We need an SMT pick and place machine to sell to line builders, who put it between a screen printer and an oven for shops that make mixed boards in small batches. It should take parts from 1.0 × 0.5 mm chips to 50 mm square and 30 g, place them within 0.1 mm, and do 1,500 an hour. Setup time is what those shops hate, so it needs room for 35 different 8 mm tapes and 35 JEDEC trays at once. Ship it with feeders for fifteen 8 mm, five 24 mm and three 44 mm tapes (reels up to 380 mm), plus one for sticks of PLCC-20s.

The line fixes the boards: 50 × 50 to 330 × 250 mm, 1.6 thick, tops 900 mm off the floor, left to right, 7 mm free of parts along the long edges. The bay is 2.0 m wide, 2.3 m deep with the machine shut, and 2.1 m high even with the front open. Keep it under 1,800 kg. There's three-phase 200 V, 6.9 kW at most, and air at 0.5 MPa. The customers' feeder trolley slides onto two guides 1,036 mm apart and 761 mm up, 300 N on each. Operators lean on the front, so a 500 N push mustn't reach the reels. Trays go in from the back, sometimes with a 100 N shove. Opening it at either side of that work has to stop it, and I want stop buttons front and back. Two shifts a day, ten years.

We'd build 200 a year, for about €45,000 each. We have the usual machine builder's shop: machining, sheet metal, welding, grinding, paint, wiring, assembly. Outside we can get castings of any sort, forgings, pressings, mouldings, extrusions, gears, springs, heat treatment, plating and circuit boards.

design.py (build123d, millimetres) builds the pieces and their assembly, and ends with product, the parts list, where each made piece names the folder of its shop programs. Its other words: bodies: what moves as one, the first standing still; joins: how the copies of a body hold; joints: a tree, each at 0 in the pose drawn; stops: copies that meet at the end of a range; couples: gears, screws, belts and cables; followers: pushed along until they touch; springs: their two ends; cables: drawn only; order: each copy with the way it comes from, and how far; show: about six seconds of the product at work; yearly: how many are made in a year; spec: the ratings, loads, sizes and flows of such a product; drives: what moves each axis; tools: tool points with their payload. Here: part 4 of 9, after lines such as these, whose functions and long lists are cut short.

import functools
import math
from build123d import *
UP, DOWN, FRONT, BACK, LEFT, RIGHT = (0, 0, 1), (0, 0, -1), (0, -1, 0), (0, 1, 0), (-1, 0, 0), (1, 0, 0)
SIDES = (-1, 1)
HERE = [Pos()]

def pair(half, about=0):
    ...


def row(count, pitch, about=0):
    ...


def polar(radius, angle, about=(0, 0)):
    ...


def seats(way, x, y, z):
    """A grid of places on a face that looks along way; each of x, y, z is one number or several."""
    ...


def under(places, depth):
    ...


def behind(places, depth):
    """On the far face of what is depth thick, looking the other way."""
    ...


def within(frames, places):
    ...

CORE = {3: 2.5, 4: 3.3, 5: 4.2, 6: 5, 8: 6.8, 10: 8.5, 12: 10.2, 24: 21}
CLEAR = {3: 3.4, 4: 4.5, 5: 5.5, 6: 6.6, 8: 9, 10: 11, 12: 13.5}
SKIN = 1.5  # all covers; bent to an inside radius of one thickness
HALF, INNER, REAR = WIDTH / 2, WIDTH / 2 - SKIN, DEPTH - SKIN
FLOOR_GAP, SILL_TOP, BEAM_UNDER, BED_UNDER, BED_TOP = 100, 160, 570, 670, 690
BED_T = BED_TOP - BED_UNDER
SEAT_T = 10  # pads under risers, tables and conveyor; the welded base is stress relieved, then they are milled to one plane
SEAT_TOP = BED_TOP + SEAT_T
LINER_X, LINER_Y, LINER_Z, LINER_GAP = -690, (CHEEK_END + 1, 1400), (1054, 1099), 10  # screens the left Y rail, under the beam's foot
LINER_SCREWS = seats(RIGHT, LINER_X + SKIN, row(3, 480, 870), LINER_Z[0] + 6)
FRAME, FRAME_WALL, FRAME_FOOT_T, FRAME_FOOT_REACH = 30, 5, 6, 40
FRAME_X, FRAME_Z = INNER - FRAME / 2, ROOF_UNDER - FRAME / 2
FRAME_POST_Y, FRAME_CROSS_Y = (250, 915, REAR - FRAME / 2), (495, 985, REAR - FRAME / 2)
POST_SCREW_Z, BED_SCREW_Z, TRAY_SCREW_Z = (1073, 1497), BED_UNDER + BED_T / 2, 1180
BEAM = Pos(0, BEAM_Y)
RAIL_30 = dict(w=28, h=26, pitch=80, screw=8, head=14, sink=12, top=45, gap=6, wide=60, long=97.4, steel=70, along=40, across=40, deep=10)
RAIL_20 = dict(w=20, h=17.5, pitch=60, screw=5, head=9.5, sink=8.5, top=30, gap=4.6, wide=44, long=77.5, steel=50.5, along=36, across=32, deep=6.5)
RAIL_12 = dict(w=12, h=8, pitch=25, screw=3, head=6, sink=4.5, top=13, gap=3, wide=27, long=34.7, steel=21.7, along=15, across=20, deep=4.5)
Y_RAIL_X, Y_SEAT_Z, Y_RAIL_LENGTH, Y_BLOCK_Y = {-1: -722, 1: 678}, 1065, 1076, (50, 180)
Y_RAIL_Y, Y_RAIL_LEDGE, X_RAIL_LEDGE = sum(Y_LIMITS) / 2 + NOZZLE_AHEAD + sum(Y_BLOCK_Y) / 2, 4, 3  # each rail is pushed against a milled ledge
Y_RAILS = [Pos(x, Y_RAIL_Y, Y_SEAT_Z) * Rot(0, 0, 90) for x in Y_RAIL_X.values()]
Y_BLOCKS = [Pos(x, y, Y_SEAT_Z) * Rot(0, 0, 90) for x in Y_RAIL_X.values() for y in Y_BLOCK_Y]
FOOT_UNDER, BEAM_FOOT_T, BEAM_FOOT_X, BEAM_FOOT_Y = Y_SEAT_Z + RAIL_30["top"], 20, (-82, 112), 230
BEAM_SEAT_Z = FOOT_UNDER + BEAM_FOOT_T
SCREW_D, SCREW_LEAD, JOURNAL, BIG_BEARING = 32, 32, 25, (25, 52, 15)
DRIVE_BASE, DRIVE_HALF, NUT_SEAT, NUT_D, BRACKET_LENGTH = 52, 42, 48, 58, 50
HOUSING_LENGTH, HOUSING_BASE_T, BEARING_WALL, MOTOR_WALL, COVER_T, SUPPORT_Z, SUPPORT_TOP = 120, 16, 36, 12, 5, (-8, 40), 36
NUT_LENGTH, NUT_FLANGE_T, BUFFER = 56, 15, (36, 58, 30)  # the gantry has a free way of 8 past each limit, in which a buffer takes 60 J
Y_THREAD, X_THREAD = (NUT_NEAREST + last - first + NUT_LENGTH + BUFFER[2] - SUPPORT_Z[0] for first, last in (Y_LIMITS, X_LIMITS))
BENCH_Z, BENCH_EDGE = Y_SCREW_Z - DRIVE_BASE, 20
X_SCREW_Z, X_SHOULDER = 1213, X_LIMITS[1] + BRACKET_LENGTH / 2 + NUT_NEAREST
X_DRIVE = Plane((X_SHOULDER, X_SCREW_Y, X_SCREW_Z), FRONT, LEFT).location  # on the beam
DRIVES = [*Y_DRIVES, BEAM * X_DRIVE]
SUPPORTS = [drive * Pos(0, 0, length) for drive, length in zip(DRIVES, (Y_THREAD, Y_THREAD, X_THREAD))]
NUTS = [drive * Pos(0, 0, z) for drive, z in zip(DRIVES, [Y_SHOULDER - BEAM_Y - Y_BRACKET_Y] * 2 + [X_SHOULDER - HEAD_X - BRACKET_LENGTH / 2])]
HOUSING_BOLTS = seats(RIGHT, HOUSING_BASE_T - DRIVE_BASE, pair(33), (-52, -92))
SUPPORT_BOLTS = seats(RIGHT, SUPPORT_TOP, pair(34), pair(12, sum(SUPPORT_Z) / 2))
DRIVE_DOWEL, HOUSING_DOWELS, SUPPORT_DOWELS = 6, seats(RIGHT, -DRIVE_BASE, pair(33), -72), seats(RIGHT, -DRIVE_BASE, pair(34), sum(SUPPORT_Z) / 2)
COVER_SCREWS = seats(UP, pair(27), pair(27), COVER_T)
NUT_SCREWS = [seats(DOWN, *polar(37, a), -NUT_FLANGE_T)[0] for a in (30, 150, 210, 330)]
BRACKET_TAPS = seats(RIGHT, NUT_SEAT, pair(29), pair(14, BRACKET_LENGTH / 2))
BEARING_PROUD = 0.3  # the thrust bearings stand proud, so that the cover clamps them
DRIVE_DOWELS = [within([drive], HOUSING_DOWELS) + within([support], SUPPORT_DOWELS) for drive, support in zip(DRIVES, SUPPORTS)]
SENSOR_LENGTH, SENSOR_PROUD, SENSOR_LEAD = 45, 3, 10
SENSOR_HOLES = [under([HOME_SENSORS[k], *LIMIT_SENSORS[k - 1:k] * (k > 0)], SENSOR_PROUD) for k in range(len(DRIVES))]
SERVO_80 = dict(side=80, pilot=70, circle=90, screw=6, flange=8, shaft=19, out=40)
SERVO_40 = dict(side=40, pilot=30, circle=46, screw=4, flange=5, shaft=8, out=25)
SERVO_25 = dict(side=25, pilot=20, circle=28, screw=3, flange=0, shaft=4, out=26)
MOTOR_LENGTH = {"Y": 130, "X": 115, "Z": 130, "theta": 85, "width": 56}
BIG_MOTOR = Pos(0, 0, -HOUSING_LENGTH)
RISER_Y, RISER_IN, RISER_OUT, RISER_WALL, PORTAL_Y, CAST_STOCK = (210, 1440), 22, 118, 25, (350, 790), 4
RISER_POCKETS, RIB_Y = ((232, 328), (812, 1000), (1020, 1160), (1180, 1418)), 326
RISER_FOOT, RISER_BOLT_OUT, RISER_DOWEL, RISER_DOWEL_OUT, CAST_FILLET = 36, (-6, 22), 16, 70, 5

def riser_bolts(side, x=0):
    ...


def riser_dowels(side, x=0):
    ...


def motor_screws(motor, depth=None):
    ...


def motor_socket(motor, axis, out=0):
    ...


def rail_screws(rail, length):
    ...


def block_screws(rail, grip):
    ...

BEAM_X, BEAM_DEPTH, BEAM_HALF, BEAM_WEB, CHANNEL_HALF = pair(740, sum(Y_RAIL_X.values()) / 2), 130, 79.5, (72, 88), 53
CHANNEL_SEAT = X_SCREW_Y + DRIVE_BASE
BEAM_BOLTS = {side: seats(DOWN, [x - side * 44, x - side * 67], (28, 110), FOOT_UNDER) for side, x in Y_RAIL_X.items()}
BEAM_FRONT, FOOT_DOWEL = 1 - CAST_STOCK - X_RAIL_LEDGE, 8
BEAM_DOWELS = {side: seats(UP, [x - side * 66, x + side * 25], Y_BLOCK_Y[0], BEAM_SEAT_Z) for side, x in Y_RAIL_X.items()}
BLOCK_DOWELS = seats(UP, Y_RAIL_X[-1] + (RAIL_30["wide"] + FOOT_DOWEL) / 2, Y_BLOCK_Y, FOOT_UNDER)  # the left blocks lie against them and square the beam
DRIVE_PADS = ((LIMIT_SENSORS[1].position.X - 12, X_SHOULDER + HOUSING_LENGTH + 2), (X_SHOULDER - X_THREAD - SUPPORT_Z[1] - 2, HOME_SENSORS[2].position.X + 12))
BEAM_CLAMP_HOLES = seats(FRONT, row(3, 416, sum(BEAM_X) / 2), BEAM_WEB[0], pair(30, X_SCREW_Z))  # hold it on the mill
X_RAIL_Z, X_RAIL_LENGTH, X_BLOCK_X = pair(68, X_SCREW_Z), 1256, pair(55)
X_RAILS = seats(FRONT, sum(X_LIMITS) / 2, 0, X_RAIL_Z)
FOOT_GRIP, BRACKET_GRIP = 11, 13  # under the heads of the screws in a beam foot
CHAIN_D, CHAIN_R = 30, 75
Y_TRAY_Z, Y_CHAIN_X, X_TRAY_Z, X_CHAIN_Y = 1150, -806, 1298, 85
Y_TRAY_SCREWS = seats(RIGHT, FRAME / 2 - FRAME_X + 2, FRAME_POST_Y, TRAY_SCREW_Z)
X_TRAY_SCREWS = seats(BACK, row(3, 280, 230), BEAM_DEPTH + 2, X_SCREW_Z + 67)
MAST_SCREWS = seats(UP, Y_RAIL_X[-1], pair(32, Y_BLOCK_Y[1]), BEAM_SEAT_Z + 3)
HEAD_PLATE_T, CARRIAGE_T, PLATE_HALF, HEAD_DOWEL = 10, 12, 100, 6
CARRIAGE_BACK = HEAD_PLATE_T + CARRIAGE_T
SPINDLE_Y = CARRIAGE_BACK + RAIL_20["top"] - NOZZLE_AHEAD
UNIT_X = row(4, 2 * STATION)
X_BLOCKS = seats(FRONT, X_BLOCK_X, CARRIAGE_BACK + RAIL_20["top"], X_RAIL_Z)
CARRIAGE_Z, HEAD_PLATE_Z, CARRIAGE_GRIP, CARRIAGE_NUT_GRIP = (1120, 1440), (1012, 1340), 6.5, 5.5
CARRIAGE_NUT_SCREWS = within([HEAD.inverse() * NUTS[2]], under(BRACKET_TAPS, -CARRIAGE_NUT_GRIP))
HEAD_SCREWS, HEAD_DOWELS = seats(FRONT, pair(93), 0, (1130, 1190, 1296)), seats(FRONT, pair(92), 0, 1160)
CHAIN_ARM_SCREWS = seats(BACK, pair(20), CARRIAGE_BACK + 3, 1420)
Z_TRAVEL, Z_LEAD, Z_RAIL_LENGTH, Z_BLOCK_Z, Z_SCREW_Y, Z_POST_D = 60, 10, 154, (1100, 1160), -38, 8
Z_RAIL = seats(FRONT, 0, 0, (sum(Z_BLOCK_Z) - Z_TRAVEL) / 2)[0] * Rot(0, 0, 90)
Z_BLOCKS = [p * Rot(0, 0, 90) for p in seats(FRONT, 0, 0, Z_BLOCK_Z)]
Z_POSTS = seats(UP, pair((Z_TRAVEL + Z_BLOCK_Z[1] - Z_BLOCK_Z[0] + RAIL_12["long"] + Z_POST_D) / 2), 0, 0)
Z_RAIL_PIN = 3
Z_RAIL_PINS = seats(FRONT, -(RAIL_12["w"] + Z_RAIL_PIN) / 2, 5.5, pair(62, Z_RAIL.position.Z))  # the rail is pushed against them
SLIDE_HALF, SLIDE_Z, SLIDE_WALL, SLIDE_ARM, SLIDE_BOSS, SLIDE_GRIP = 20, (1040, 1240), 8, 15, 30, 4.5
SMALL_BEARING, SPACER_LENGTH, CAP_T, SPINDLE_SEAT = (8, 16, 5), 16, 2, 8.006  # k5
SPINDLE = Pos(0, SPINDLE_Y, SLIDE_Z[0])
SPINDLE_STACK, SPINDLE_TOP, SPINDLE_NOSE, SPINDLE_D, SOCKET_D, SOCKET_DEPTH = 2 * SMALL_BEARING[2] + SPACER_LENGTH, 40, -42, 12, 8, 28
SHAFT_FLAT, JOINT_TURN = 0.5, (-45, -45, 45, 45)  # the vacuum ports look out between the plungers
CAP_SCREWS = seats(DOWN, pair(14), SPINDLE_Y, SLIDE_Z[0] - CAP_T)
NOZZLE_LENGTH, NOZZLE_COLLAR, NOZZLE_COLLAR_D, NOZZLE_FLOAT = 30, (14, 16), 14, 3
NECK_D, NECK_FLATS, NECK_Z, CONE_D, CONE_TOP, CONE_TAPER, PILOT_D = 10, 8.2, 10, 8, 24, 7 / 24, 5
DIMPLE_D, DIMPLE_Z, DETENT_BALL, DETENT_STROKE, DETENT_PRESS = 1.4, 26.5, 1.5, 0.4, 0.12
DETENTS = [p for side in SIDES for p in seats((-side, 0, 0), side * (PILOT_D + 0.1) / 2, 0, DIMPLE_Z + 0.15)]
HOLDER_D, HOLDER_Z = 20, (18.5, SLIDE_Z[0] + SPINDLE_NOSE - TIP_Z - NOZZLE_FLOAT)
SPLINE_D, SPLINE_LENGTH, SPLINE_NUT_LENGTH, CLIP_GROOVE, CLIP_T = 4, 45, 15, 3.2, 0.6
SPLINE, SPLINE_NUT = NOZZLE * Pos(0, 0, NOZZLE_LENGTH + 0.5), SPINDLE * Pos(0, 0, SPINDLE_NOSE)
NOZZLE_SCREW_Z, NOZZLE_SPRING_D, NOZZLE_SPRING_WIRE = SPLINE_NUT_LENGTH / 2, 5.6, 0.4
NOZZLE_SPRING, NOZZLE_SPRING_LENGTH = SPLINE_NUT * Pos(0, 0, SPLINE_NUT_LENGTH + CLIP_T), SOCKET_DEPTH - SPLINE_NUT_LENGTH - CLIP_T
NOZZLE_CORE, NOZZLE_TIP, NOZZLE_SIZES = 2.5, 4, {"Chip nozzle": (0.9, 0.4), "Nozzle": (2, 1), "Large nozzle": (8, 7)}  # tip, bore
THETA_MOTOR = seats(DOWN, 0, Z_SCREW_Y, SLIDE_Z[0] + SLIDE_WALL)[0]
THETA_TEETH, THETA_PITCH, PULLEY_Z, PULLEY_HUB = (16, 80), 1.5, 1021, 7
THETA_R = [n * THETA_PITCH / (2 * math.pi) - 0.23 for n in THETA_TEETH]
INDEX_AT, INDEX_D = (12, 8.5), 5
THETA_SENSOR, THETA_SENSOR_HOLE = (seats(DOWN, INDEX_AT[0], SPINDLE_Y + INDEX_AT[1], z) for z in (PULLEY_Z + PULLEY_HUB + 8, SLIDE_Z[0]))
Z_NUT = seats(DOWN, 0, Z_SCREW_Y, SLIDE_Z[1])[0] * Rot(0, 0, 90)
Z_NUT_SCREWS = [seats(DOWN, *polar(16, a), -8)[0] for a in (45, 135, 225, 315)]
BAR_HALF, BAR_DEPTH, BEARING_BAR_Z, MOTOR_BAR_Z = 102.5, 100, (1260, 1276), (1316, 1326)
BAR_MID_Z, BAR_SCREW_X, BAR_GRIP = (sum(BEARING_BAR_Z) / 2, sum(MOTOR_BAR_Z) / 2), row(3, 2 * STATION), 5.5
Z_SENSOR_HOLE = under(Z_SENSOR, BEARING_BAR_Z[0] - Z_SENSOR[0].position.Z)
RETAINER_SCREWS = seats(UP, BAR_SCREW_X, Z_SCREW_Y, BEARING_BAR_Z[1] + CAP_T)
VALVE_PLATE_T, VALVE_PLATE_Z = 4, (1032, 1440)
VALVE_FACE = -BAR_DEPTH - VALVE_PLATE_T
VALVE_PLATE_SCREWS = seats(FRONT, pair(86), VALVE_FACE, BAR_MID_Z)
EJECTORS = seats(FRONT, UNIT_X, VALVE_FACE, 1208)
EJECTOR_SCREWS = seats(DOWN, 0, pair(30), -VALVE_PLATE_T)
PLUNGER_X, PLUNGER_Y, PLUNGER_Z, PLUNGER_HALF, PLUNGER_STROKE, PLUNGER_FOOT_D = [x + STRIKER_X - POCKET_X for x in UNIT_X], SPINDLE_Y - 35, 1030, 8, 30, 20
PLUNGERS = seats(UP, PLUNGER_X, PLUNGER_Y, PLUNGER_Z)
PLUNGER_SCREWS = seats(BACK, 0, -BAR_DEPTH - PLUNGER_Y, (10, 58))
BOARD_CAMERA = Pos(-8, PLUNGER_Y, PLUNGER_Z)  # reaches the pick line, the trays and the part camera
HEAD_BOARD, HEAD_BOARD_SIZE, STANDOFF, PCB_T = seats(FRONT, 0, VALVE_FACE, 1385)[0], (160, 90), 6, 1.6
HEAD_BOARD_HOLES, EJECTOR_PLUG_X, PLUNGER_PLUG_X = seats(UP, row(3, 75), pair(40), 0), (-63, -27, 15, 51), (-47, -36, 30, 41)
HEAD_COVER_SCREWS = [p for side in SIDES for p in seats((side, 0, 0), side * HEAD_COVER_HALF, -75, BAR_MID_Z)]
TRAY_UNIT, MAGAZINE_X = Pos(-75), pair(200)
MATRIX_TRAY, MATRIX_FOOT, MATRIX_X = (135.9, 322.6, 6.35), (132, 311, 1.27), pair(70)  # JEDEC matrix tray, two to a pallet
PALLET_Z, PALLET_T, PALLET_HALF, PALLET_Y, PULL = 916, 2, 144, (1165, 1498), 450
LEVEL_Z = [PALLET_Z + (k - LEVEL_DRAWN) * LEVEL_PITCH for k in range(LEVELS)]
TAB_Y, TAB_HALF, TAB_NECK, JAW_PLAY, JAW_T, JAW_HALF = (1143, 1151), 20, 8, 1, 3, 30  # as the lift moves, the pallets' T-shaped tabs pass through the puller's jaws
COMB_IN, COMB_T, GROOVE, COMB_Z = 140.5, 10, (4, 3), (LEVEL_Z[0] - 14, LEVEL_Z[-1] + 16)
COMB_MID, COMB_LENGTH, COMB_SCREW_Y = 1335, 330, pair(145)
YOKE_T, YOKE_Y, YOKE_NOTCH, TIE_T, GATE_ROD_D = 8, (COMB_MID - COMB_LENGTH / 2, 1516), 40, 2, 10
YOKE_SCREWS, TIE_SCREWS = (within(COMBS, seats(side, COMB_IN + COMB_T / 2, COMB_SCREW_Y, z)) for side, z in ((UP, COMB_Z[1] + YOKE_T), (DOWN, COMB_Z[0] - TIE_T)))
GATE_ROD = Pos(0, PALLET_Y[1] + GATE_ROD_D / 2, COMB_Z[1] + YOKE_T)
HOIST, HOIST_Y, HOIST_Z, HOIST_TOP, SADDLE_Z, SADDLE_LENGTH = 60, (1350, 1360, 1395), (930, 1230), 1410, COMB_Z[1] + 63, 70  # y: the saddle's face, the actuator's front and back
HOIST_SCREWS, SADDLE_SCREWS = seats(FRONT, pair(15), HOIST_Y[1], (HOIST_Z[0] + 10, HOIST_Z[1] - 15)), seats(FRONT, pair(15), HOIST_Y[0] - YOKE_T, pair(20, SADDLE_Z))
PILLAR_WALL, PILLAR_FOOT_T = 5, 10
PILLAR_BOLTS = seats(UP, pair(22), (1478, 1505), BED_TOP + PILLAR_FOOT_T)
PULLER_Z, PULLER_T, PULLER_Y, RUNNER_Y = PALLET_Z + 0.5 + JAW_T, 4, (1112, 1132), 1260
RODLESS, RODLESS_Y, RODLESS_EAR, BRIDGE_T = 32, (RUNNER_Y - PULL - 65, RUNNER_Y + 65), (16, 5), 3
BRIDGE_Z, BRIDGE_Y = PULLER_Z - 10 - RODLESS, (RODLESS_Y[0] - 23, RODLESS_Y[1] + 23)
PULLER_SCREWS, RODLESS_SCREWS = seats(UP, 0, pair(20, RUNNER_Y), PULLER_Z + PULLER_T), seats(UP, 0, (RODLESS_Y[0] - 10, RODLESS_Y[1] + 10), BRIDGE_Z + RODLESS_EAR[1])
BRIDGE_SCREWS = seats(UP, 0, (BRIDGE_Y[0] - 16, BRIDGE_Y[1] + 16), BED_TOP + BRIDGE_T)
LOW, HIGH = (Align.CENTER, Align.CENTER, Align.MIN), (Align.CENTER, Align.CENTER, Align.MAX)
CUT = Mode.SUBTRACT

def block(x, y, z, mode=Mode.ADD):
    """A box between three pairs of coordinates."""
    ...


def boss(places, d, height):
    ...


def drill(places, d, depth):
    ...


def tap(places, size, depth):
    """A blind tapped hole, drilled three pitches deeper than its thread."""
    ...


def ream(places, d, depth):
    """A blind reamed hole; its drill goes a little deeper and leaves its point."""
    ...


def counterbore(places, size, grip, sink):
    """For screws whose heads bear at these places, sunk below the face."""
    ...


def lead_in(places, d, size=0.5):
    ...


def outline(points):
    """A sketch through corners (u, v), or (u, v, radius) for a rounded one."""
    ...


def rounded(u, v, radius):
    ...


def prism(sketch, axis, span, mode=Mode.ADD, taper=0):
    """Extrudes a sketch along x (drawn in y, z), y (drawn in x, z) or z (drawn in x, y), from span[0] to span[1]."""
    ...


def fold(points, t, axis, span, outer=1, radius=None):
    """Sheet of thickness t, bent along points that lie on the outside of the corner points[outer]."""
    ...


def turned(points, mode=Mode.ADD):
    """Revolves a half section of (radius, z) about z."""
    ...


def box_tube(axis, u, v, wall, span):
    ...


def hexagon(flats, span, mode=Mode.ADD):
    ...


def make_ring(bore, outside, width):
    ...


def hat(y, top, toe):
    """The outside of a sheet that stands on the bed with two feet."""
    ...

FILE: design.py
def make_bridge():
    with BuildPart() as bridge:
        fold(hat(BRIDGE_Y, BRIDGE_Z, (25, BRIDGE_T)), BRIDGE_T, "x", pair(22), outer=2)
        drill(BRIDGE_SCREWS, CLEAR[5], BRIDGE_T)
        drill(under(RODLESS_SCREWS, RODLESS_EAR[1]), 5, BRIDGE_T)
    return bridge.part


def make_rodless_cylinder():
    (front, back), top = RODLESS_Y, BRIDGE_Z + RODLESS
    with BuildPart() as cylinder:
        block(pair(RODLESS / 2), RODLESS_Y, (BRIDGE_Z, top))
        block(pair(RODLESS / 2), (front - RODLESS_EAR[0], back + RODLESS_EAR[0]), (BRIDGE_Z, BRIDGE_Z + RODLESS_EAR[1]))
        block(pair(4.05), (RUNNER_Y - PULL - SADDLE_LENGTH / 2, RUNNER_Y + SADDLE_LENGTH / 2), (top - 12, top), CUT)
        drill(RODLESS_SCREWS, CLEAR[5], RODLESS_EAR[1])
    return cylinder.part


def make_rodless_runner():
    top = BRIDGE_Z + RODLESS
    with BuildPart() as runner:
        block(pair(RODLESS / 2), pair(SADDLE_LENGTH / 2, RUNNER_Y), (top + 0.05, PULLER_Z))
        block(pair(4), pair(SADDLE_LENGTH / 2, RUNNER_Y), (top - 11.9, top + 1))
        drill(under(PULLER_SCREWS, PULLER_T), 4, 8)
    return runner.part


def make_puller():
    (front, back), reach, tail = PULLER_Y, MAGAZINE_X[1] + JAW_HALF, RUNNER_Y + SADDLE_LENGTH / 2
    right = [(reach, front, 3), (reach, back, 3), (18, back, 6), (18, tail, 3)]
    with BuildPart() as puller:
        prism(outline(right + [(-x, y, r) for x, y, r in right[::-1]]), "z", (PULLER_Z, PULLER_Z + PULLER_T))
        drill(PULLER_SCREWS, CLEAR[4], PULLER_T)
    return puller.part


def make_puller_jaw():
    span, end = (PULLER_Z - JAW_T, PULLER_Z), PALLET_Y[0] - 5
    with BuildPart() as jaw:
        prism(rounded(pair(JAW_HALF), (PULLER_Y[0], end), 3), "z", span)
        block(pair(TAB_HALF + 1.5), (TAB_Y[0] - JAW_PLAY, TAB_Y[1] + JAW_PLAY), span, CUT)
        block(pair(TAB_NECK + 2), (TAB_Y[1], end), span, CUT)
    return jaw.part


def make_pallet():
    (front, back), (tip, neck) = PALLET_Y, TAB_Y
    right = [(TAB_HALF, tip, 1), (TAB_HALF, neck, 1), (TAB_NECK, neck, 1), (TAB_NECK, front, 2), (PALLET_HALF, front, 6), (PALLET_HALF, back, 6)]
    with BuildPart() as pallet:
        prism(outline(right + [(-x, y, r) for x, y, r in right[::-1]]), "z", (0, PALLET_T))
        for x in MATRIX_X:
            block(pair(MATRIX_FOOT[0] / 2 + 0.15, x), pair(MATRIX_FOOT[1] / 2 + 0.15, sum(PALLET_Y) / 2), (0, PALLET_T), CUT)
    return pallet.part


def make_matrix_tray():
    """For 24 QFPs of 28 square."""
    (width, length, height), foot = MATRIX_TRAY, MATRIX_FOOT
    with BuildPart() as tray:
        block(pair(width / 2), pair(length / 2), (0, height))
        block(pair(foot[0] / 2), pair(foot[1] / 2), (-foot[2], 0))
        with Locations(*seats(UP, row(3, 41), row(8, 37), height)):
            Box(32, 32, 4, align=HIGH, mode=CUT)
    return tray.part

def make_comb():
    """A magazine's side wall."""
    with BuildPart() as comb:
        block((COMB_IN, COMB_IN + COMB_T), pair(COMB_LENGTH / 2), COMB_Z)
        with Locations(*seats(UP, COMB_IN, 0, LEVEL_Z)):
            Box(2 * GROOVE[0], COMB_LENGTH, GROOVE[1], align=LOW, mode=CUT)
        tap([place for side, z in zip((DOWN, UP), COMB_Z) for place in seats(side, COMB_IN + COMB_T / 2, COMB_SCREW_Y, z)], 4, 9.2)
    return comb.part


def make_comb_tie():
    with BuildPart() as tie:
        prism(rounded(pair(COMB_IN + COMB_T), YOKE_Y, 4), "z", (COMB_Z[0] - TIE_T, COMB_Z[0]))
        prism(rounded(pair(115), pair(130, COMB_MID), 20), "z", (COMB_Z[0] - TIE_T, COMB_Z[0]), CUT)
        drill(TIE_SCREWS, CLEAR[4], TIE_T)
        drill([Pos(0, GATE_ROD.position.Y, COMB_Z[0])], GATE_ROD_D + 0.2, TIE_T)
    return tie.part


def make_yoke():
    """Carries both magazines; a tongue is bent up from the notch between them, for the lift's saddle."""
    span, face = (COMB_Z[1], COMB_Z[1] + YOKE_T), HOIST_Y[0]
    with BuildPart() as yoke:
        prism(rounded(pair(MAGAZINE_X[1] + COMB_IN + COMB_T), YOKE_Y, 4), "z", span)
        block(pair(YOKE_NOTCH), (face - 3 * YOKE_T, YOKE_Y[1]), span, CUT)
        fold([(face - 4 * YOKE_T, span[0]), (face, span[0]), (face, SADDLE_Z + SADDLE_LENGTH / 2)], YOKE_T, "x", pair(HOIST / 2), radius=1.5 * YOKE_T)
        for x in MAGAZINE_X:
            prism(rounded(pair(90, x), pair(110, COMB_MID + 15), 30), "z", span, CUT)
            drill(within([Pos(x)], YOKE_SCREWS), CLEAR[4], YOKE_T)
            drill([Pos(x) * GATE_ROD], GATE_ROD_D + 0.2, YOKE_T)
        drill(SADDLE_SCREWS, CLEAR[6], YOKE_T)
        drill([Pos(0, p.position.Y, span[1]) for p in PULLER_SCREWS], 16, YOKE_T)  # a driver reaches the puller's screws through these
    return yoke.part


def make_gate_rod():
    """Drops in behind the pallets and holds them back by its magnets, so that their tabs stay in line; it lifts out for loading."""
    with BuildPart() as rod:
        boss([Pos(0, 0, -210)], GATE_ROD_D, 210)
        boss(HERE, 16, 4)
    return rod.part


def make_pillar():
    with BuildPart() as pillar:
        box_tube("z", pair(HOIST / 2), (HOIST_Y[2], HOIST_Y[2] + HOIST), PILLAR_WALL, (BED_TOP + PILLAR_FOOT_T, HOIST_Z[1] - 2))
        drill(under(HOIST_SCREWS, HOIST_Y[2] - HOIST_Y[1]), 5, PILLAR_WALL)
    return pillar.part


def make_pillar_foot():
    with BuildPart() as foot:
        prism(rounded(pair(45), (HOIST_Y[2] - 12, 1520), 5), "z", (BED_TOP, BED_TOP + PILLAR_FOOT_T))
        drill(PILLAR_BOLTS, CLEAR[8], PILLAR_FOOT_T)
    return foot.part


def make_hoist():
    """A ball screw in a U-shaped guide rail, with its motor on top."""
    (_, front, back), (low, high) = HOIST_Y, HOIST_Z
    with BuildPart() as hoist:
        block(pair(HOIST / 2), (front, back), HOIST_Z)
        prism(rounded(pair(HOIST / 2), (front, front + HOIST), 5), "z", (high, HOIST_TOP))
        block(pair(20.05), (front, front + 25), (low + 22, high - 30), CUT)
        drill(HOIST_SCREWS, CLEAR[5], back - front)
    return hoist.part


def make_hoist_saddle():
    face, front, _ = HOIST_Y
    with BuildPart() as saddle:
        block(pair(HOIST / 2), (face, front - 0.5), pair(SADDLE_LENGTH / 2, SADDLE_Z))
        block(pair(20), (front - 1, front + 24.95), pair(SADDLE_LENGTH / 2, SADDLE_Z))
        drill(under(SADDLE_SCREWS, YOKE_T), 6, 14)
    return saddle.part


# ---------------------------------------------------------------- Pieces: bought drive parts

def rail_section(rail, play=0):
    w, waist, h = rail["w"] / 2 + play, 0.37 * rail["w"] + play, rail["h"]
    half = [(w, -play), (w, 0.45 * h), (waist, 0.58 * h), (waist, 0.68 * h), (w, 0.8 * h), (w, h + play)]
    return outline(half + [(-u, v) for u, v in half[::-1]])


def make_rail(rail, length):
    with BuildPart() as bar:
        prism(rail_section(rail), "x", pair(length / 2))
        drill(rail_screws(rail, length), CLEAR[rail["screw"]], rail["h"])
        drill(under(rail_screws(rail, length), -rail["sink"]), rail["head"], rail["sink"])
    return bar.part


def make_rail_block(rail):
    with BuildPart() as runner:
        block(pair(rail["steel"] / 2), pair(rail["wide"] / 2), (rail["gap"], rail["top"]))
        block(pair(rail["long"] / 2), pair(0.485 * rail["wide"]), (rail["gap"], 0.96 * rail["top"]))  # end caps with wipers
        prism(rail_section(rail, 0.05), "x", pair(rail["long"] / 2), CUT)
        drill(block_screws(rail, 0), rail["screw"], rail["deep"])
    return runner.part


def make_stop_post(d, height, stud):
    with BuildPart() as post:
        turned([(0, -1.5 * stud), (stud / 2, -1.5 * stud), (stud / 2, 0), (d / 2, 0), (d / 2, height, 0.1 * d), (0, height)])
    return post.part


def make_servo_case(motor, axis):
    """The flange's face is at z = 0, the shaft points along +z."""
    half, length, (_, y, z) = motor["side"] / 2, MOTOR_LENGTH[axis], motor_socket(motor, axis)
    with BuildPart() as case:
        prism(rounded(pair(half), pair(half), 0.08 * half), "z", (-0.75 * length, 0))
        boss([Pos(0, 0, -length)], 1.7 * half, 0.25 * length)  # encoder
        block(pair(0.35 * half), (0, y), pair(0.09 * length, z))  # keyed socket
        boss(HERE, motor["pilot"] - 0.04, 2)
        if motor["flange"]:
            drill(motor_screws(motor), CLEAR[motor["screw"]], motor["flange"])
            with Locations(*motor_screws(motor)):
                Box(2.4 * motor["screw"] + 1, 2.4 * motor["screw"] + 1, length, align=LOW, mode=CUT)
        else:
            drill(motor_screws(motor, 0), motor["screw"], 6)
        drill([Pos(0, 0, 2)], motor["shaft"] + 0.06, 0.5 * length + 2)
    return case.part


def make_servo_rotor(motor, length, flat=0):
    """flat: the length of the flat for a set screw."""
    with BuildPart() as rotor:
        r = motor["shaft"] / 2
        turned([(0, -0.5 * length), (r, -0.5 * length), (r, motor["out"] - 0.4), (r - 0.4, motor["out"]), (0, motor["out"])])
        if flat:
            block((r - SHAFT_FLAT, r), pair(r), (motor["out"] - flat, motor["out"]), CUT)
    return rotor.part


def make_coupling(d, length, bores, screw, screws):
    """Each hub is slit, and a screw across the slit clamps it on its shaft. bores: the lower and the upper shaft."""
    with BuildPart() as coupling:
        r, mid, low, high = d / 2, length / 2, bores[0] / 2, bores[1] / 2
        turned([(low, 0), (r, 0), (r, mid - 2), (r - 2, mid - 2), (r - 2, mid + 2), (r, mid + 2), (r, length), (high, length), (high, mid), (low, mid)])
        for hub in ((0, mid - 3), (mid + 3, length)):
            block(pair(0.5), (0, r), hub, CUT)
        for z in pair(3.5, mid):
            block(pair(r), (0, r), pair(0.5, z), CUT)
        drill(screws, screw, d)
        counterbore(screws, screw, screws[0].position.X, r)
    return coupling.part


def make_shaft_nut(thread, face, d, height):
    """Its narrow face, at z = 0, bears on a bearing's inner ring."""
    with BuildPart() as nut:
        turned([(thread / 2, 0), (face / 2, 0), (face / 2, 1), (d / 2, 1), (d / 2, height), (thread / 2, height)])
        with PolarLocations(d / 2, 4):
            with Locations((0, 0, height)):
                Box(0.1 * d, 0.14 * d, 0.8 * height, mode=CUT)
    return nut.part


def make_ball_screw(length):
    r, j = SCREW_D / 2, JOURNAL / 2
    with BuildPart() as screw:
        groove = length + BIG_BEARING[2]
        turned([(0, -70), (9.5, -70), (10, -69.5), (10, -45), (j, -45), (j, 0), (r, 0), (r, length), (j, length), (j, groove), (11.95, groove), (11.95, groove + 1.3), (j, groove + 1.3), (j, groove + 4.5), (j - 0.5, groove + 5), (0, groove + 5)])
    return screw.part


def make_ball_nut(screw, d, length, flange, flats, thickness, places, size):
    with BuildPart() as nut:
        boss([Pos(0, 0, -thickness)], flange, thickness)
        block(pair(flange), pair(flats / 2), (-thickness, 0), Mode.INTERSECT)
        boss(HERE, d - 0.03, length)
        drill(places, CLEAR[size], thickness)
        Hole(screw / 2 + 0.2)
    return nut.part


def make_circlip():
    with BuildPart() as clip:
        add(make_ring(23.9, 30, 1.2))
        block((0, 16), pair(1.5), (0, 1.2), CUT)
    return clip.part


# ---------------------------------------------------------------- Pieces: gantry

def cast_pocket(sketch, axis, span):
    """From its mouth at span[0] to its floor, with draft and a fillet."""
    with BuildPart(mode=Mode.PRIVATE) as pocket:
        prism(sketch, axis, span, taper=1.5)
        fillet(pocket.faces().sort_by(getattr(Axis, axis.upper()))[-(span[1] > span[0])].edges(), CAST_FILLET)
    return pocket.part


def riser_casting(side):
    """Parted in the plane of its web, under the rail."""
    (front, back), low, high = RISER_Y, SEAT_TOP - CAST_STOCK, BENCH_Z + CAST_STOCK
    arch = BENCH_Z - RISER_WALL
    shape = outline([(front, low, 6), (PORTAL_Y[0], low, 6), (PORTAL_Y[0], arch, 30), (PORTAL_Y[1], arch, 30), (PORTAL_Y[1], low, 6), (back, low, 6), (back, high, 6), (front, high, 6)])
    rib = rounded((RIB_Y, back - 3), (BENCH_Z - 10, Y_SEAT_Z + Y_RAIL_LEDGE + CAST_STOCK - 1), 6)
    with BuildPart() as casting:
        for sketch, reach in ((shape, RISER_OUT), (shape, -RISER_IN), (rib, 18), (rib, -RISER_IN)):
            prism(sketch, "x", (0, side * reach), taper=1)
        fillet(casting.edges().filter_by(Axis.Y).sort_by_distance((side * 18, back - 200, high))[0], 2)
        for pocket in RISER_POCKETS:
            for span in ((RISER_OUT, 8), (-RISER_IN, -7)):
                add(cast_pocket(rounded(pocket, (SEAT_TOP + RISER_FOOT, arch), 16), "x", [side * x for x in span]), mode=CUT)
    return casting.part


def make_riser(side):
    back = Pos(-Y_RAIL_X[side])
    k = side > 0
    with BuildPart() as riser:
        add(riser_casting(side))
        block(pair(RISER_OUT), RISER_Y, (SEAT_TOP - 10, SEAT_TOP), CUT)
        block(pair(RISER_OUT), RISER_Y, (Y_SEAT_Z + Y_RAIL_LEDGE, Y_SEAT_Z + 20), CUT)
        block((-side * RAIL_30["w"] / 2, side * RISER_OUT), RISER_Y, (Y_SEAT_Z, Y_SEAT_Z + 10), CUT)
        block((side * BENCH_EDGE, side * RISER_OUT), RISER_Y, (BENCH_Z, BENCH_Z + 10), CUT)
        tap(under(riser_bolts(side), BED_T + SEAT_T), 12, 23)
        drill(riser_dowels(side), RISER_DOWEL, RISER_FOOT + 5)
        rail = [back * Y_RAILS[k]]
        tap(within(rail, under(rail_screws(RAIL_30, Y_RAIL_LENGTH), RAIL_30["h"] - RAIL_30["sink"])), 8, 18)
        tap(within([back * DRIVES[k]], under(HOUSING_BOLTS, HOUSING_BASE_T)) + within([back * SUPPORTS[k]], under(SUPPORT_BOLTS, SUPPORT_TOP + DRIVE_BASE)), 8, 16)
        ream(within([back], DRIVE_DOWELS[k]), DRIVE_DOWEL, 12)
        drill(within([back], SENSOR_HOLES[k]), 8, SENSOR_LENGTH)
        if side < 0:
            tap(within([back], under(LINER_SCREWS, SKIN + LINER_GAP)), 5, 10)
    return riser.part


def make_motor_housing():
    bore, outside, width = BIG_BEARING
    with BuildPart() as housing:
        block((-DRIVE_BASE, 42), pair(DRIVE_HALF), (-HOUSING_LENGTH, -BEARING_PROUD))
        prism(rounded((HOUSING_BASE_T - DRIVE_BASE, 60), (MOTOR_WALL - HOUSING_LENGTH, -BEARING_WALL), 8.2), "y", pair(DRIVE_HALF), CUT)
        drill(HERE, outside, 2 * width)
        drill(HERE, 44, BEARING_WALL)
        lead_in(under(HERE, BEARING_PROUD), outside)
        pilot = seats(DOWN, 0, 0, -HOUSING_LENGTH)
        drill(pilot, SERVO_80["pilot"], 2 * MOTOR_WALL)
        lead_in(pilot, SERVO_80["pilot"])
        drill(within([BIG_MOTOR], under(motor_screws(SERVO_80), SERVO_80["flange"])), 6, 2 * MOTOR_WALL)
        tap(under(COVER_SCREWS, COVER_T + BEARING_PROUD), 5, 13)
        drill(HOUSING_BOLTS, CLEAR[8], HOUSING_BASE_T)
        drill(behind(HOUSING_DOWELS, 0), DRIVE_DOWEL + 0.02, HOUSING_BASE_T)
    return housing.part


def make_bearing_cover():
    with BuildPart() as cover:
        prism(rounded(pair(36), pair(36), 9), "z", (0, COVER_T))
        Hole(21)
        drill(COVER_SCREWS, CLEAR[5], COVER_T)
    return cover.part


def make_end_support():
    """Its wall toward the nut carries a buffer; the bearing floats in the bore behind it."""
    with BuildPart() as support:
        mouth = [Pos(0, 0, SUPPORT_Z[1])]
        block((-DRIVE_BASE, SUPPORT_TOP), pair(DRIVE_HALF), SUPPORT_Z)
        Hole(SCREW_D / 2 + 1)
        drill(mouth, BIG_BEARING[1], SUPPORT_Z[1] + 2)
        lead_in(mouth, BIG_BEARING[1])
        drill(SUPPORT_BOLTS, CLEAR[8], SUPPORT_TOP + DRIVE_BASE)
        drill(behind(SUPPORT_DOWELS, 0), DRIVE_DOWEL + 0.02, 13)
    return support.part


def make_nut_bracket():
    with BuildPart() as bracket:
        prism(outline([(NUT_SEAT, -36), (NUT_SEAT, 36), (-22, 36), (-NUT_SEAT, 24), (-NUT_SEAT, -24), (-22, -36)]), "z", (0, BRACKET_LENGTH))
        Hole(NUT_D / 2)
        lead_in(seats(DOWN, 0, 0, 0), NUT_D)
        tap(under(NUT_SCREWS, NUT_FLANGE_T), 8, 17)
        tap(BRACKET_TAPS, 6, 14)
    return bracket.part


def make_beam_foot(side):
    x, k = Y_RAIL_X[side], side > 0
    with BuildPart() as foot:
        prism(rounded(sorted(x + side * u for u in BEAM_FOOT_X), (0, BEAM_FOOT_Y), 8), "z", (FOOT_UNDER, BEAM_SEAT_Z))
        counterbore(within(Y_BLOCKS[2 * k:2 * k + 2], block_screws(RAIL_30, FOOT_GRIP)), 8, FOOT_GRIP, BEAM_FOOT_T - FOOT_GRIP)
        counterbore(within([BEAM.inverse() * NUTS[k]], under(BRACKET_TAPS, -BRACKET_GRIP)), 6, BRACKET_GRIP, BEAM_FOOT_T - BRACKET_GRIP)
        drill(BEAM_BOLTS[side], CLEAR[8], BEAM_FOOT_T)
        drill(BEAM_DOWELS[side], FOOT_DOWEL, BEAM_FOOT_T)
        if side < 0:
            tap(under(MAST_SCREWS, 3), 5, 11)
            drill(behind(BLOCK_DOWELS, 0), FOOT_DOWEL, BEAM_FOOT_T)
    return foot.part


def beam_casting():
    """An H section, parted in its web: the screw's channel in front, ribbed pockets behind."""
    (left, right), parting, z = BEAM_X, sum(BEAM_WEB) / 2, X_SCREW_Z
    front, top, bottom, pad = BEAM_FRONT, z + BEAM_HALF, z - BEAM_HALF, BEAM_SEAT_Z - CAST_STOCK
    shape = outline([(left, pad, 3), (left + 122, pad, 3), (left + 140, bottom, 8), (right - 140, bottom, 8), (right - 122, pad, 3), (right, pad, 3), (right, top, 6), (left, top, 6)])
    with BuildPart() as casting:
        prism(shape, "y", (parting, front), taper=1)
        prism(shape, "y", (parting, BEAM_DEPTH), taper=1)
        prism(outline([(front, z - CHANNEL_HALF), (BEAM_WEB[0], z - CHANNEL_HALF + 2, 4), (BEAM_WEB[0], z + CHANNEL_HALF - 2, 4), (front, z + CHANNEL_HALF)]), "x", BEAM_X, CUT)
        for x in row(7, 208, (left + right) / 2):
            add(cast_pocket(rounded(pair(97, x), pair(CHANNEL_HALF, z), 12), "y", (BEAM_DEPTH, BEAM_WEB[1])), mode=CUT)
        for span in DRIVE_PADS:
            prism(rounded(span, pair(DRIVE_HALF + 1, z), 4), "y", (BEAM_WEB[0], CHANNEL_SEAT - 2), taper=5)
    return casting.part


def make_beam():
    with BuildPart() as beam:
        add(beam_casting())
        block(BEAM_X, (-10, -X_RAIL_LEDGE), pair(100, X_SCREW_Z), CUT)
        for side, z in zip(SIDES, X_RAIL_Z):
            block(BEAM_X, (-10, 0), (z - side * RAIL_20["w"] / 2, z + side * 30), CUT)
        block(BEAM_X, (0, BEAM_DEPTH), (BEAM_SEAT_Z - 10, BEAM_SEAT_Z), CUT)
        block(BEAM_X, (0, CHANNEL_SEAT), pair(DRIVE_HALF + 2, X_SCREW_Z), CUT)
        tap(within(X_RAILS, under(rail_screws(RAIL_20, X_RAIL_LENGTH), RAIL_20["h"] - RAIL_20["sink"])), 5, 13)
        bolts = within([X_DRIVE], under(HOUSING_BOLTS, HOUSING_BASE_T)) + within([X_DRIVE * Pos(0, 0, X_THREAD)], under(SUPPORT_BOLTS, SUPPORT_TOP + DRIVE_BASE))
        drill(bolts + within([BEAM.inverse()], SENSOR_HOLES[2]), 8, BEAM_WEB[1] - CHANNEL_SEAT)
        ream(within([BEAM.inverse()], DRIVE_DOWELS[2]), DRIVE_DOWEL, 12)
        ream(behind(BEAM_DOWELS[-1] + BEAM_DOWELS[1], 0), FOOT_DOWEL + 0.02, 12)
        tap(under(BEAM_BOLTS[-1] + BEAM_BOLTS[1], BEAM_FOOT_T), 8, 17)
        tap(under(X_TRAY_SCREWS, 2), 5, 12)
        drill(BEAM_CLAMP_HOLES, CLEAR[6], BEAM_WEB[1] - BEAM_WEB[0])
    return beam.part


def make_y_chain_tray():
    x = FRAME / 2 - FRAME_X
    with BuildPart() as tray:
        fold([(x, TRAY_SCREW_Z + 14), (x, Y_TRAY_Z - 2), (Y_CHAIN_X + 28, Y_TRAY_Z - 2), (Y_CHAIN_X + 28, Y_TRAY_Z + 16)], 2, "y", (FRAME_POST_Y[0] - 15, REAR - 2))
        drill(Y_TRAY_SCREWS, CLEAR[5], 2)
    return tray.part


def make_x_chain_tray():
    with BuildPart() as tray:
        fold([(BEAM_DEPTH + 2, X_SCREW_Z + 57), (BEAM_DEPTH + 2, X_TRAY_Z), (X_CHAIN_Y - 30, X_TRAY_Z), (X_CHAIN_Y - 30, X_TRAY_Z + 18)], 2, "x", (-110, 560))
        drill(X_TRAY_SCREWS, CLEAR[5], 2)
    return tray.part


def make_chain_mast():
    x, top = Y_CHAIN_X + 40, Y_TRAY_Z + 2 * CHAIN_R + CHAIN_D
    with BuildPart() as mast:
        fold([(Y_RAIL_X[-1] + 14, BEAM_SEAT_Z), (x, BEAM_SEAT_Z), (x, top), (Y_CHAIN_X - 24, top)], 3, "y", pair(42, Y_BLOCK_Y[1]))
        drill(MAST_SCREWS, CLEAR[5], 3)
        drill(seats(UP, Y_CHAIN_X, pair(20, Y_BLOCK_Y[1]), top + 3), CLEAR[5], 3)
    return mast.part


# ---------------------------------------------------------------- Pieces: head

def make_carriage():
    with BuildPart() as plate:
        low, high = CARRIAGE_Z
        prism(outline([(-PLATE_HALF, low, 6), (PLATE_HALF, low, 6), (PLATE_HALF, 1325, 6), (35, 1390, 10), (35, high, 6), (-35, high, 6), (-35, 1390, 10), (-PLATE_HALF, 1325, 6)]), "y", (HEAD_PLATE_T, CARRIAGE_BACK))
        counterbore(within(X_BLOCKS, block_screws(RAIL_20, CARRIAGE_GRIP)), 5, CARRIAGE_GRIP, CARRIAGE_T - CARRIAGE_GRIP)
        counterbore(CARRIAGE_NUT_SCREWS, 6, CARRIAGE_NUT_GRIP, CARRIAGE_T - CARRIAGE_NUT_GRIP)
        drill(under(HEAD_SCREWS, HEAD_PLATE_T) + under(CHAIN_ARM_SCREWS, 3), 5, CARRIAGE_T)
        drill(under(HEAD_DOWELS, HEAD_PLATE_T), HEAD_DOWEL, CARRIAGE_T)
    return plate.part


def make_chain_arm():
    top = X_TRAY_Z + 2 * CHAIN_R + CHAIN_D + 3
    with BuildPart() as arm:
        reach = CARRIAGE_BACK + RAIL_20["top"] + X_CHAIN_Y
        fold([(CARRIAGE_BACK, 1408), (CARRIAGE_BACK, top), (reach + 24, top)], 3, "x", pair(32))
        drill(CHAIN_ARM_SCREWS + seats(UP, pair(20), reach, top), CLEAR[5], 3)
    return arm.part


def make_board_camera():
    with BuildPart() as camera:
        block(pair(9), pair(VALVE_FACE - PLUNGER_Y), (0, 68))
        boss([Pos(0, 0, -30)], 17, 30)  # lens
        boss([Pos(0, 0, -45)], 24, 15)  # ring light
        drill(seats(DOWN, 0, 0, -45), 12, 12)
        drill(under(PLUNGER_SCREWS, VALVE_PLATE_T), 4, 6)
    return camera.part


def make_head_plate():
    units = [Pos(x) for x in UNIT_X]
    with BuildPart() as plate:
        prism(rounded(pair(PLATE_HALF), HEAD_PLATE_Z, 6), "y", (0, HEAD_PLATE_T))
        drill(within(within(units, [Z_RAIL]), under(rail_screws(RAIL_12, Z_RAIL_LENGTH), RAIL_12["h"] - RAIL_12["sink"]) + Z_POSTS), 3, HEAD_PLATE_T)
        drill(within(units, under(Z_RAIL_PINS, -Z_RAIL_PINS[0].position.Y)), Z_RAIL_PIN, HEAD_PLATE_T)
        drill(HEAD_SCREWS, CLEAR[5], HEAD_PLATE_T)
        drill(HEAD_DOWELS, HEAD_DOWEL + 0.02, HEAD_PLATE_T)
        counterbore(seats(BACK, BAR_SCREW_X, BAR_GRIP, BAR_MID_Z), 4, BAR_GRIP, HEAD_PLATE_T - BAR_GRIP)
    return plate.part


def make_z_slide():
    (low, high), back = SLIDE_Z, -RAIL_12["top"]
    wall, floor, nose = back - SLIDE_WALL, low + SLIDE_WALL, SPINDLE_Y - 14
    with BuildPart() as slide:
        prism(outline([(back, low), (back, high), (Z_SCREW_Y - 20, high), (Z_SCREW_Y - 20, high - SLIDE_ARM), (wall, high - SLIDE_ARM, 4.2), (wall, floor, 4.2),
                       (SPINDLE_Y + 14, floor, 4.2), (SPINDLE_Y + 14, low + SLIDE_BOSS), (nose, low + SLIDE_BOSS), (nose, low)]), "x", pair(SLIDE_HALF))
        counterbore(within(Z_BLOCKS, block_screws(RAIL_12, SLIDE_GRIP)), 3, SLIDE_GRIP, SLIDE_WALL - SLIDE_GRIP)
        seat, pilot = seats(DOWN, 0, SPINDLE_Y, low), seats(DOWN, 0, Z_SCREW_Y, low)
        drill(seat, SMALL_BEARING[1], SPINDLE_STACK)
        drill(seat, 13.5, SLIDE_BOSS)
        lead_in(seat, SMALL_BEARING[1], 0.3)
        tap(under(CAP_SCREWS, CAP_T), 3, 8)
        drill(THETA_SENSOR_HOLE, 5, SLIDE_BOSS)
        drill(pilot, SERVO_25["pilot"] + 1, SLIDE_WALL)  # the motor shifts by 0.5 each way to tension the belt
        drill(within([THETA_MOTOR], motor_screws(SERVO_25, SLIDE_WALL)), 4, SLIDE_WALL)
        drill(seats(UP, 0, Z_SCREW_Y, high), 24, SLIDE_ARM)
        lead_in(seats(UP, 0, Z_SCREW_Y, high), 24, 0.3)
        tap(within([Z_NUT], under(Z_NUT_SCREWS, 8)), 4, 9.5)
    return slide.part


def make_bearing_cap():
    with BuildPart() as cap:
        prism(outline([(-19, -12, 4), (19, -12, 4), (19, 5, 2), (8.5, 5, 2), (8.5, 12, 2), (-19, 12, 4)]), "z", (-CAP_T, 0))  # notched for the home sensor
        Hole(6.75)
        drill([SPINDLE.inverse() * p for p in CAP_SCREWS], CLEAR[3], CAP_T)
    return cap.part


def make_spindle():
    """Hollow, for the vacuum. The ball spline's nut sits in its lower end, and the spline shaft's top seals in the reamed bore above; the rotary joint screws into its top."""
    r, nose = SPINDLE_D / 2, seats(DOWN, 0, 0, SPINDLE_NOSE)
    with BuildPart() as spindle:
        turned([(0, SPINDLE_NOSE), (r - 0.4, SPINDLE_NOSE), (r, SPINDLE_NOSE + 0.4), (r, -1), (5, -1), (5, 0), (SPINDLE_SEAT / 2, 0), (SPINDLE_SEAT / 2, SPINDLE_TOP - 0.5), (3.5, SPINDLE_TOP), (0, SPINDLE_TOP)])
        drill(nose, SOCKET_D, SOCKET_DEPTH)
        drill(nose, SPLINE_D, -SPINDLE_NOSE)
        drill([Pos(0, 0, SPINDLE_TOP)], CORE[5], SPINDLE_TOP + 2)
        drill([Pos(0, 0, SPINDLE_TOP)], 5, 8)
        drill(seats(RIGHT, r, 0, SPINDLE_NOSE + NOZZLE_SCREW_Z), 3, r)
        block((r - SHAFT_FLAT, r), pair(r), pair(2.5, PULLEY_Z + PULLEY_HUB / 2 - SLIDE_Z[0]), CUT)
    return spindle.part


def make_spline_nut():
    """Its preloaded balls run in the shaft's grooves, so the shaft slides but has no play in turning."""
    r = SOCKET_D / 2
    with BuildPart() as nut:
        add(make_ring(SPLINE_D, SOCKET_D - 0.01, SPLINE_NUT_LENGTH))
        block((r - SHAFT_FLAT, r), pair(r), pair(2, NOZZLE_SCREW_Z), CUT)
    return nut.part


def make_spline_shaft():
    r, seat, groove = SPLINE_D / 2 - 0.015, HOLDER_Z[1] - NOZZLE_LENGTH - 0.5, NOZZLE_SPRING.position.Z - SPLINE.position.Z
    with BuildPart() as shaft:
        turned([(0.75, 0), (r - 0.2, 0), (r + 0.025, 0.3), (r + 0.025, seat), (r, seat), (r, groove - CLIP_T), (CLIP_GROOVE / 2, groove - CLIP_T), (CLIP_GROOVE / 2, groove), (r, groove),
                (r, SPLINE_LENGTH - 0.3), (r - 0.3, SPLINE_LENGTH), (0.75, SPLINE_LENGTH)])
    return shaft.part


def make_e_clip():
    with BuildPart() as clip:
        add(make_ring(CLIP_GROOVE, 7, CLIP_T))
        block((0, 4), pair(1.35), (0, CLIP_T), CUT)
    return clip.part


def cone_radius(z):
    return (CONE_D - CONE_TAPER * (z - NOZZLE_COLLAR[1])) / 2

def make_nozzle_holder():
    (low, high), r, bore, floor = HOLDER_Z, HOLDER_D / 2, (PILOT_D + 0.1) / 2, NOZZLE_LENGTH + 0.5
    with BuildPart() as holder:
        turned([(cone_radius(low), low), (r - 0.5, low), (r, low + 0.5), (r, floor), (SPINDLE_D / 2, floor + 3), (SPINDLE_D / 2, high), (SPLINE_D / 2, high), (SPLINE_D / 2, floor), (bore, floor),
                (bore, CONE_TOP + 0.5), (cone_radius(CONE_TOP + 0.5), CONE_TOP + 0.5)])
        drill(seats(RIGHT, r, 0, DETENTS[0].position.Z), 3, HOLDER_D)
    return holder.part


def make_detent_body():
    with BuildPart() as body:
        turned([(0, -7), (1.5, -7), (1.5, -0.2), (1.3, 0), (0.72, 0), (0.72, -0.1), (0.8, -0.1), (0.8, -4.3), (0, -4.3)])
        block(pair(1.5), pair(0.2), (-7, -6.5), CUT)
    return body.part


def make_detent_ball():
    with BuildPart() as ball:
        with Locations((0, 0, DETENT_STROKE - DETENT_PRESS - DETENT_BALL / 2)):
            Sphere(DETENT_BALL / 2)
    return ball.part


def make_nozzle(tip, bore):
    """The flats on its neck keep it turned in the rack so that the holder's balls find the dimples."""
    (low, high), r, neck = NOZZLE_COLLAR, PILOT_D / 2, NECK_D / 2
    stem = [(tip / 2, 1), (2.5, NOZZLE_TIP + 0.5), (2.5, NECK_Z - 2.5)] if tip < 5 else [(tip / 2, NECK_Z - 1)]
    with BuildPart() as nozzle:
        turned([(0, 0), (tip / 2, 0), *stem, (neck, NECK_Z), (neck, low), (NOZZLE_COLLAR_D / 2, low), (NOZZLE_COLLAR_D / 2, high), (cone_radius(high), high), (cone_radius(CONE_TOP), CONE_TOP), (r, CONE_TOP),
                (r, NOZZLE_LENGTH - 1.2), (r - 0.5, NOZZLE_LENGTH), (0, NOZZLE_LENGTH)])
        drill(seats(DOWN, 0, 0, 0), bore, NOZZLE_TIP)
        drill([Pos(0, 0, NOZZLE_LENGTH)], NOZZLE_CORE, NOZZLE_LENGTH - NOZZLE_TIP)
        for side in SIDES:
            block((side * NECK_FLATS / 2, side * neck), pair(neck), (0, low), CUT)
            with Locations(*seats((side, 0, 0), side * (r + 0.1), 0, DIMPLE_Z)):
                Cone(0, DIMPLE_D / 2 + 0.1, DIMPLE_D / 2 + 0.1, align=HIGH, mode=CUT)
    return nozzle.part


def make_toothed_pulley(k, bore, hub):
    teeth, r = THETA_TEETH[k], THETA_R[k]
    step = 360 / teeth
    with BuildPart() as pulley:
        prism(outline([polar(r - depth, (n + at) * step) for n in range(teeth) for depth, at in ((0, 0), (0, 0.35), (0.55, 0.55), (0.55, 0.8))]), "z", (PULLEY_HUB, PULLEY_HUB + 6.5))
        boss(HERE, hub, PULLEY_HUB)
        boss([Pos(0, 0, PULLEY_HUB + 6.5)], 2 * r + 3, 0.8)  # flange
        Hole(bore / 2)
        drill(seats(RIGHT, hub / 2, 0, PULLEY_HUB / 2), 3, hub / 2)
        if k:
            with Locations(INDEX_AT):
                Hole(INDEX_D / 2)
    return pulley.part


def make_rotary_stem():
    with BuildPart() as stem:
        turned([(0, -6), (2.5, -6), (2.5, 0), (3, 0), (3, 8), (4.5, 8), (4.5, 12), (3, 12), (3, 16), (0, 16)])
        hexagon(8, (0, 4))
        Hole(1.2)
    return stem.part


def make_rotary_housing():
    with BuildPart() as housing:
        boss([Pos(0, 0, 4.1)], 14, 20)
        boss(seats(FRONT, 0, 0, 19), 7, 13)
        drill([Pos(0, 0, 16.1)], 6.06, 12)
        drill([Pos(0, 0, 12.05)], 9.06, 4.1)  # its bearing
        drill([Pos(0, 0, 20)], 2.4, 4)
        drill(seats(FRONT, 0, -13, 19), 2.4, 13)
    return housing.part


def make_z_screw():
    with BuildPart() as screw:
        turned([(0, -126), (5.4, -126), (6, -125.4), (6, -4), (5.2, -4), (5.2, 0), (4, 0), (4, 18), (3, 18), (3, 29.6), (2.6, 30), (0, 30)])
    return screw.part


def head_bar(span):
    middle = sum(span) / 2
    prism(rounded(pair(BAR_HALF), (-BAR_DEPTH, 0), 3), "z", span)
    tap(seats(BACK, BAR_SCREW_X, 0, middle), 4, 12)
    tap([p for p in under(VALVE_PLATE_SCREWS, VALVE_PLATE_T) + under(HEAD_COVER_SCREWS, SKIN) if abs(p.position.Z - middle) < 1], 4, 10)
    prism(rounded(pair(70), (-90, -66), 8), "z", span, CUT)  # way for the cables


def make_bearing_bar():
    top, thickness = BEARING_BAR_Z[1], BEARING_BAR_Z[1] - BEARING_BAR_Z[0]
    with BuildPart() as bar:
        head_bar(BEARING_BAR_Z)
        bores = seats(UP, UNIT_X, Z_SCREW_Y, top)
        drill(bores, SMALL_BEARING[1], 2 * SMALL_BEARING[2])
        drill(bores, 13.5, thickness)
        lead_in(bores, SMALL_BEARING[1], 0.3)
        tap(under(RETAINER_SCREWS, CAP_T), 3, 8)
        drill(within([Pos(x) for x in UNIT_X], Z_SENSOR_HOLE), 5.2, thickness)
    return bar.part


def make_motor_bar():
    thickness = MOTOR_BAR_Z[1] - MOTOR_BAR_Z[0]
    with BuildPart() as bar:
        head_bar(MOTOR_BAR_Z)
        pilots = seats(UP, UNIT_X, Z_SCREW_Y, MOTOR_BAR_Z[1])
        drill(pilots, SERVO_40["pilot"], thickness)
        lead_in(pilots, SERVO_40["pilot"], 0.3)
        drill(within(pilots, motor_screws(SERVO_40, 0)), 4, thickness)
    return bar.part


def make_retainer():
    with BuildPart() as retainer:
        prism(rounded(pair(80), pair(13, Z_SCREW_Y), 4), "z", (BEARING_BAR_Z[1], BEARING_BAR_Z[1] + CAP_T))
        drill(seats(UP, UNIT_X, Z_SCREW_Y, BEARING_BAR_Z[1] + CAP_T), 13.5, CAP_T)
        drill(RETAINER_SCREWS, CLEAR[3], CAP_T)
    return retainer.part


def make_valve_plate():
    """Three tongues carry the plungers and the board camera; the vacuum tubes pass between them."""
    span, (low, high) = (VALVE_FACE, -BAR_DEPTH), VALVE_PLATE_Z
    tongues = [(PLUNGER_X[first] - PLUNGER_HALF, PLUNGER_X[last] + PLUNGER_HALF) for first, last in ((0, 0), (1, 2), (3, 3))]
    with BuildPart() as plate:
        prism(outline([(-95, 1165, 5), *[corner for a, b in tongues for corner in ((a, 1165, 5), (a, low, 4), (b, low, 4), (b, 1165, 5))], (95, 1165, 5), (95, high, 5), (-95, high, 5)]), "y", span)
        prism(rounded(pair(65), (1284, 1310), 8), "y", span, CUT)
        drill(VALVE_PLATE_SCREWS + within([*PLUNGERS, BOARD_CAMERA], PLUNGER_SCREWS), CLEAR[4], VALVE_PLATE_T)
        drill(within(EJECTORS, EJECTOR_SCREWS), CLEAR[3], VALVE_PLATE_T)
        drill(within([HEAD_BOARD], HEAD_BOARD_HOLES), 3, VALVE_PLATE_T)
    return plate.part


def make_ejector():
    with BuildPart() as ejector:
        block(pair(10), pair(42), (0, 16))
        for y in (-12, 22):  # vacuum and blow valves
            block(pair(7.5), pair(15, y), (16, 28))
        boss(seats(FRONT, 0, -42, 9), 8, 6)
        drill(under(EJECTOR_SCREWS, VALVE_PLATE_T), 3, 8)
    return ejector.part


def cylinder_room(bore, rod, stroke, start):
    """The piston stands at start; the rod leaves the body at z = 0 and moves along -z."""
    drill([Pos(0, 0, start + 6)], bore + 0.1, stroke + 6)
    drill([Pos(0, 0, start)], rod + 0.06, start)


def make_piston(bore, rod, start, reach):
    with BuildPart() as piston:
        turned([(0, -reach), (rod / 2 - 0.5, -reach), (rod / 2, 0.5 - reach), (rod / 2, start), (bore / 2, start), (bore / 2, start + 6), (0, start + 6)])
    return piston.part


def make_plunger_body():
    with BuildPart() as body:
        block(pair(PLUNGER_HALF), pair(VALVE_FACE - PLUNGER_Y), (0, 68))
        cylinder_room(12, 6, PLUNGER_STROKE, 46)
        drill(under(PLUNGER_SCREWS, VALVE_PLATE_T), 4, 4.5)
    return body.part
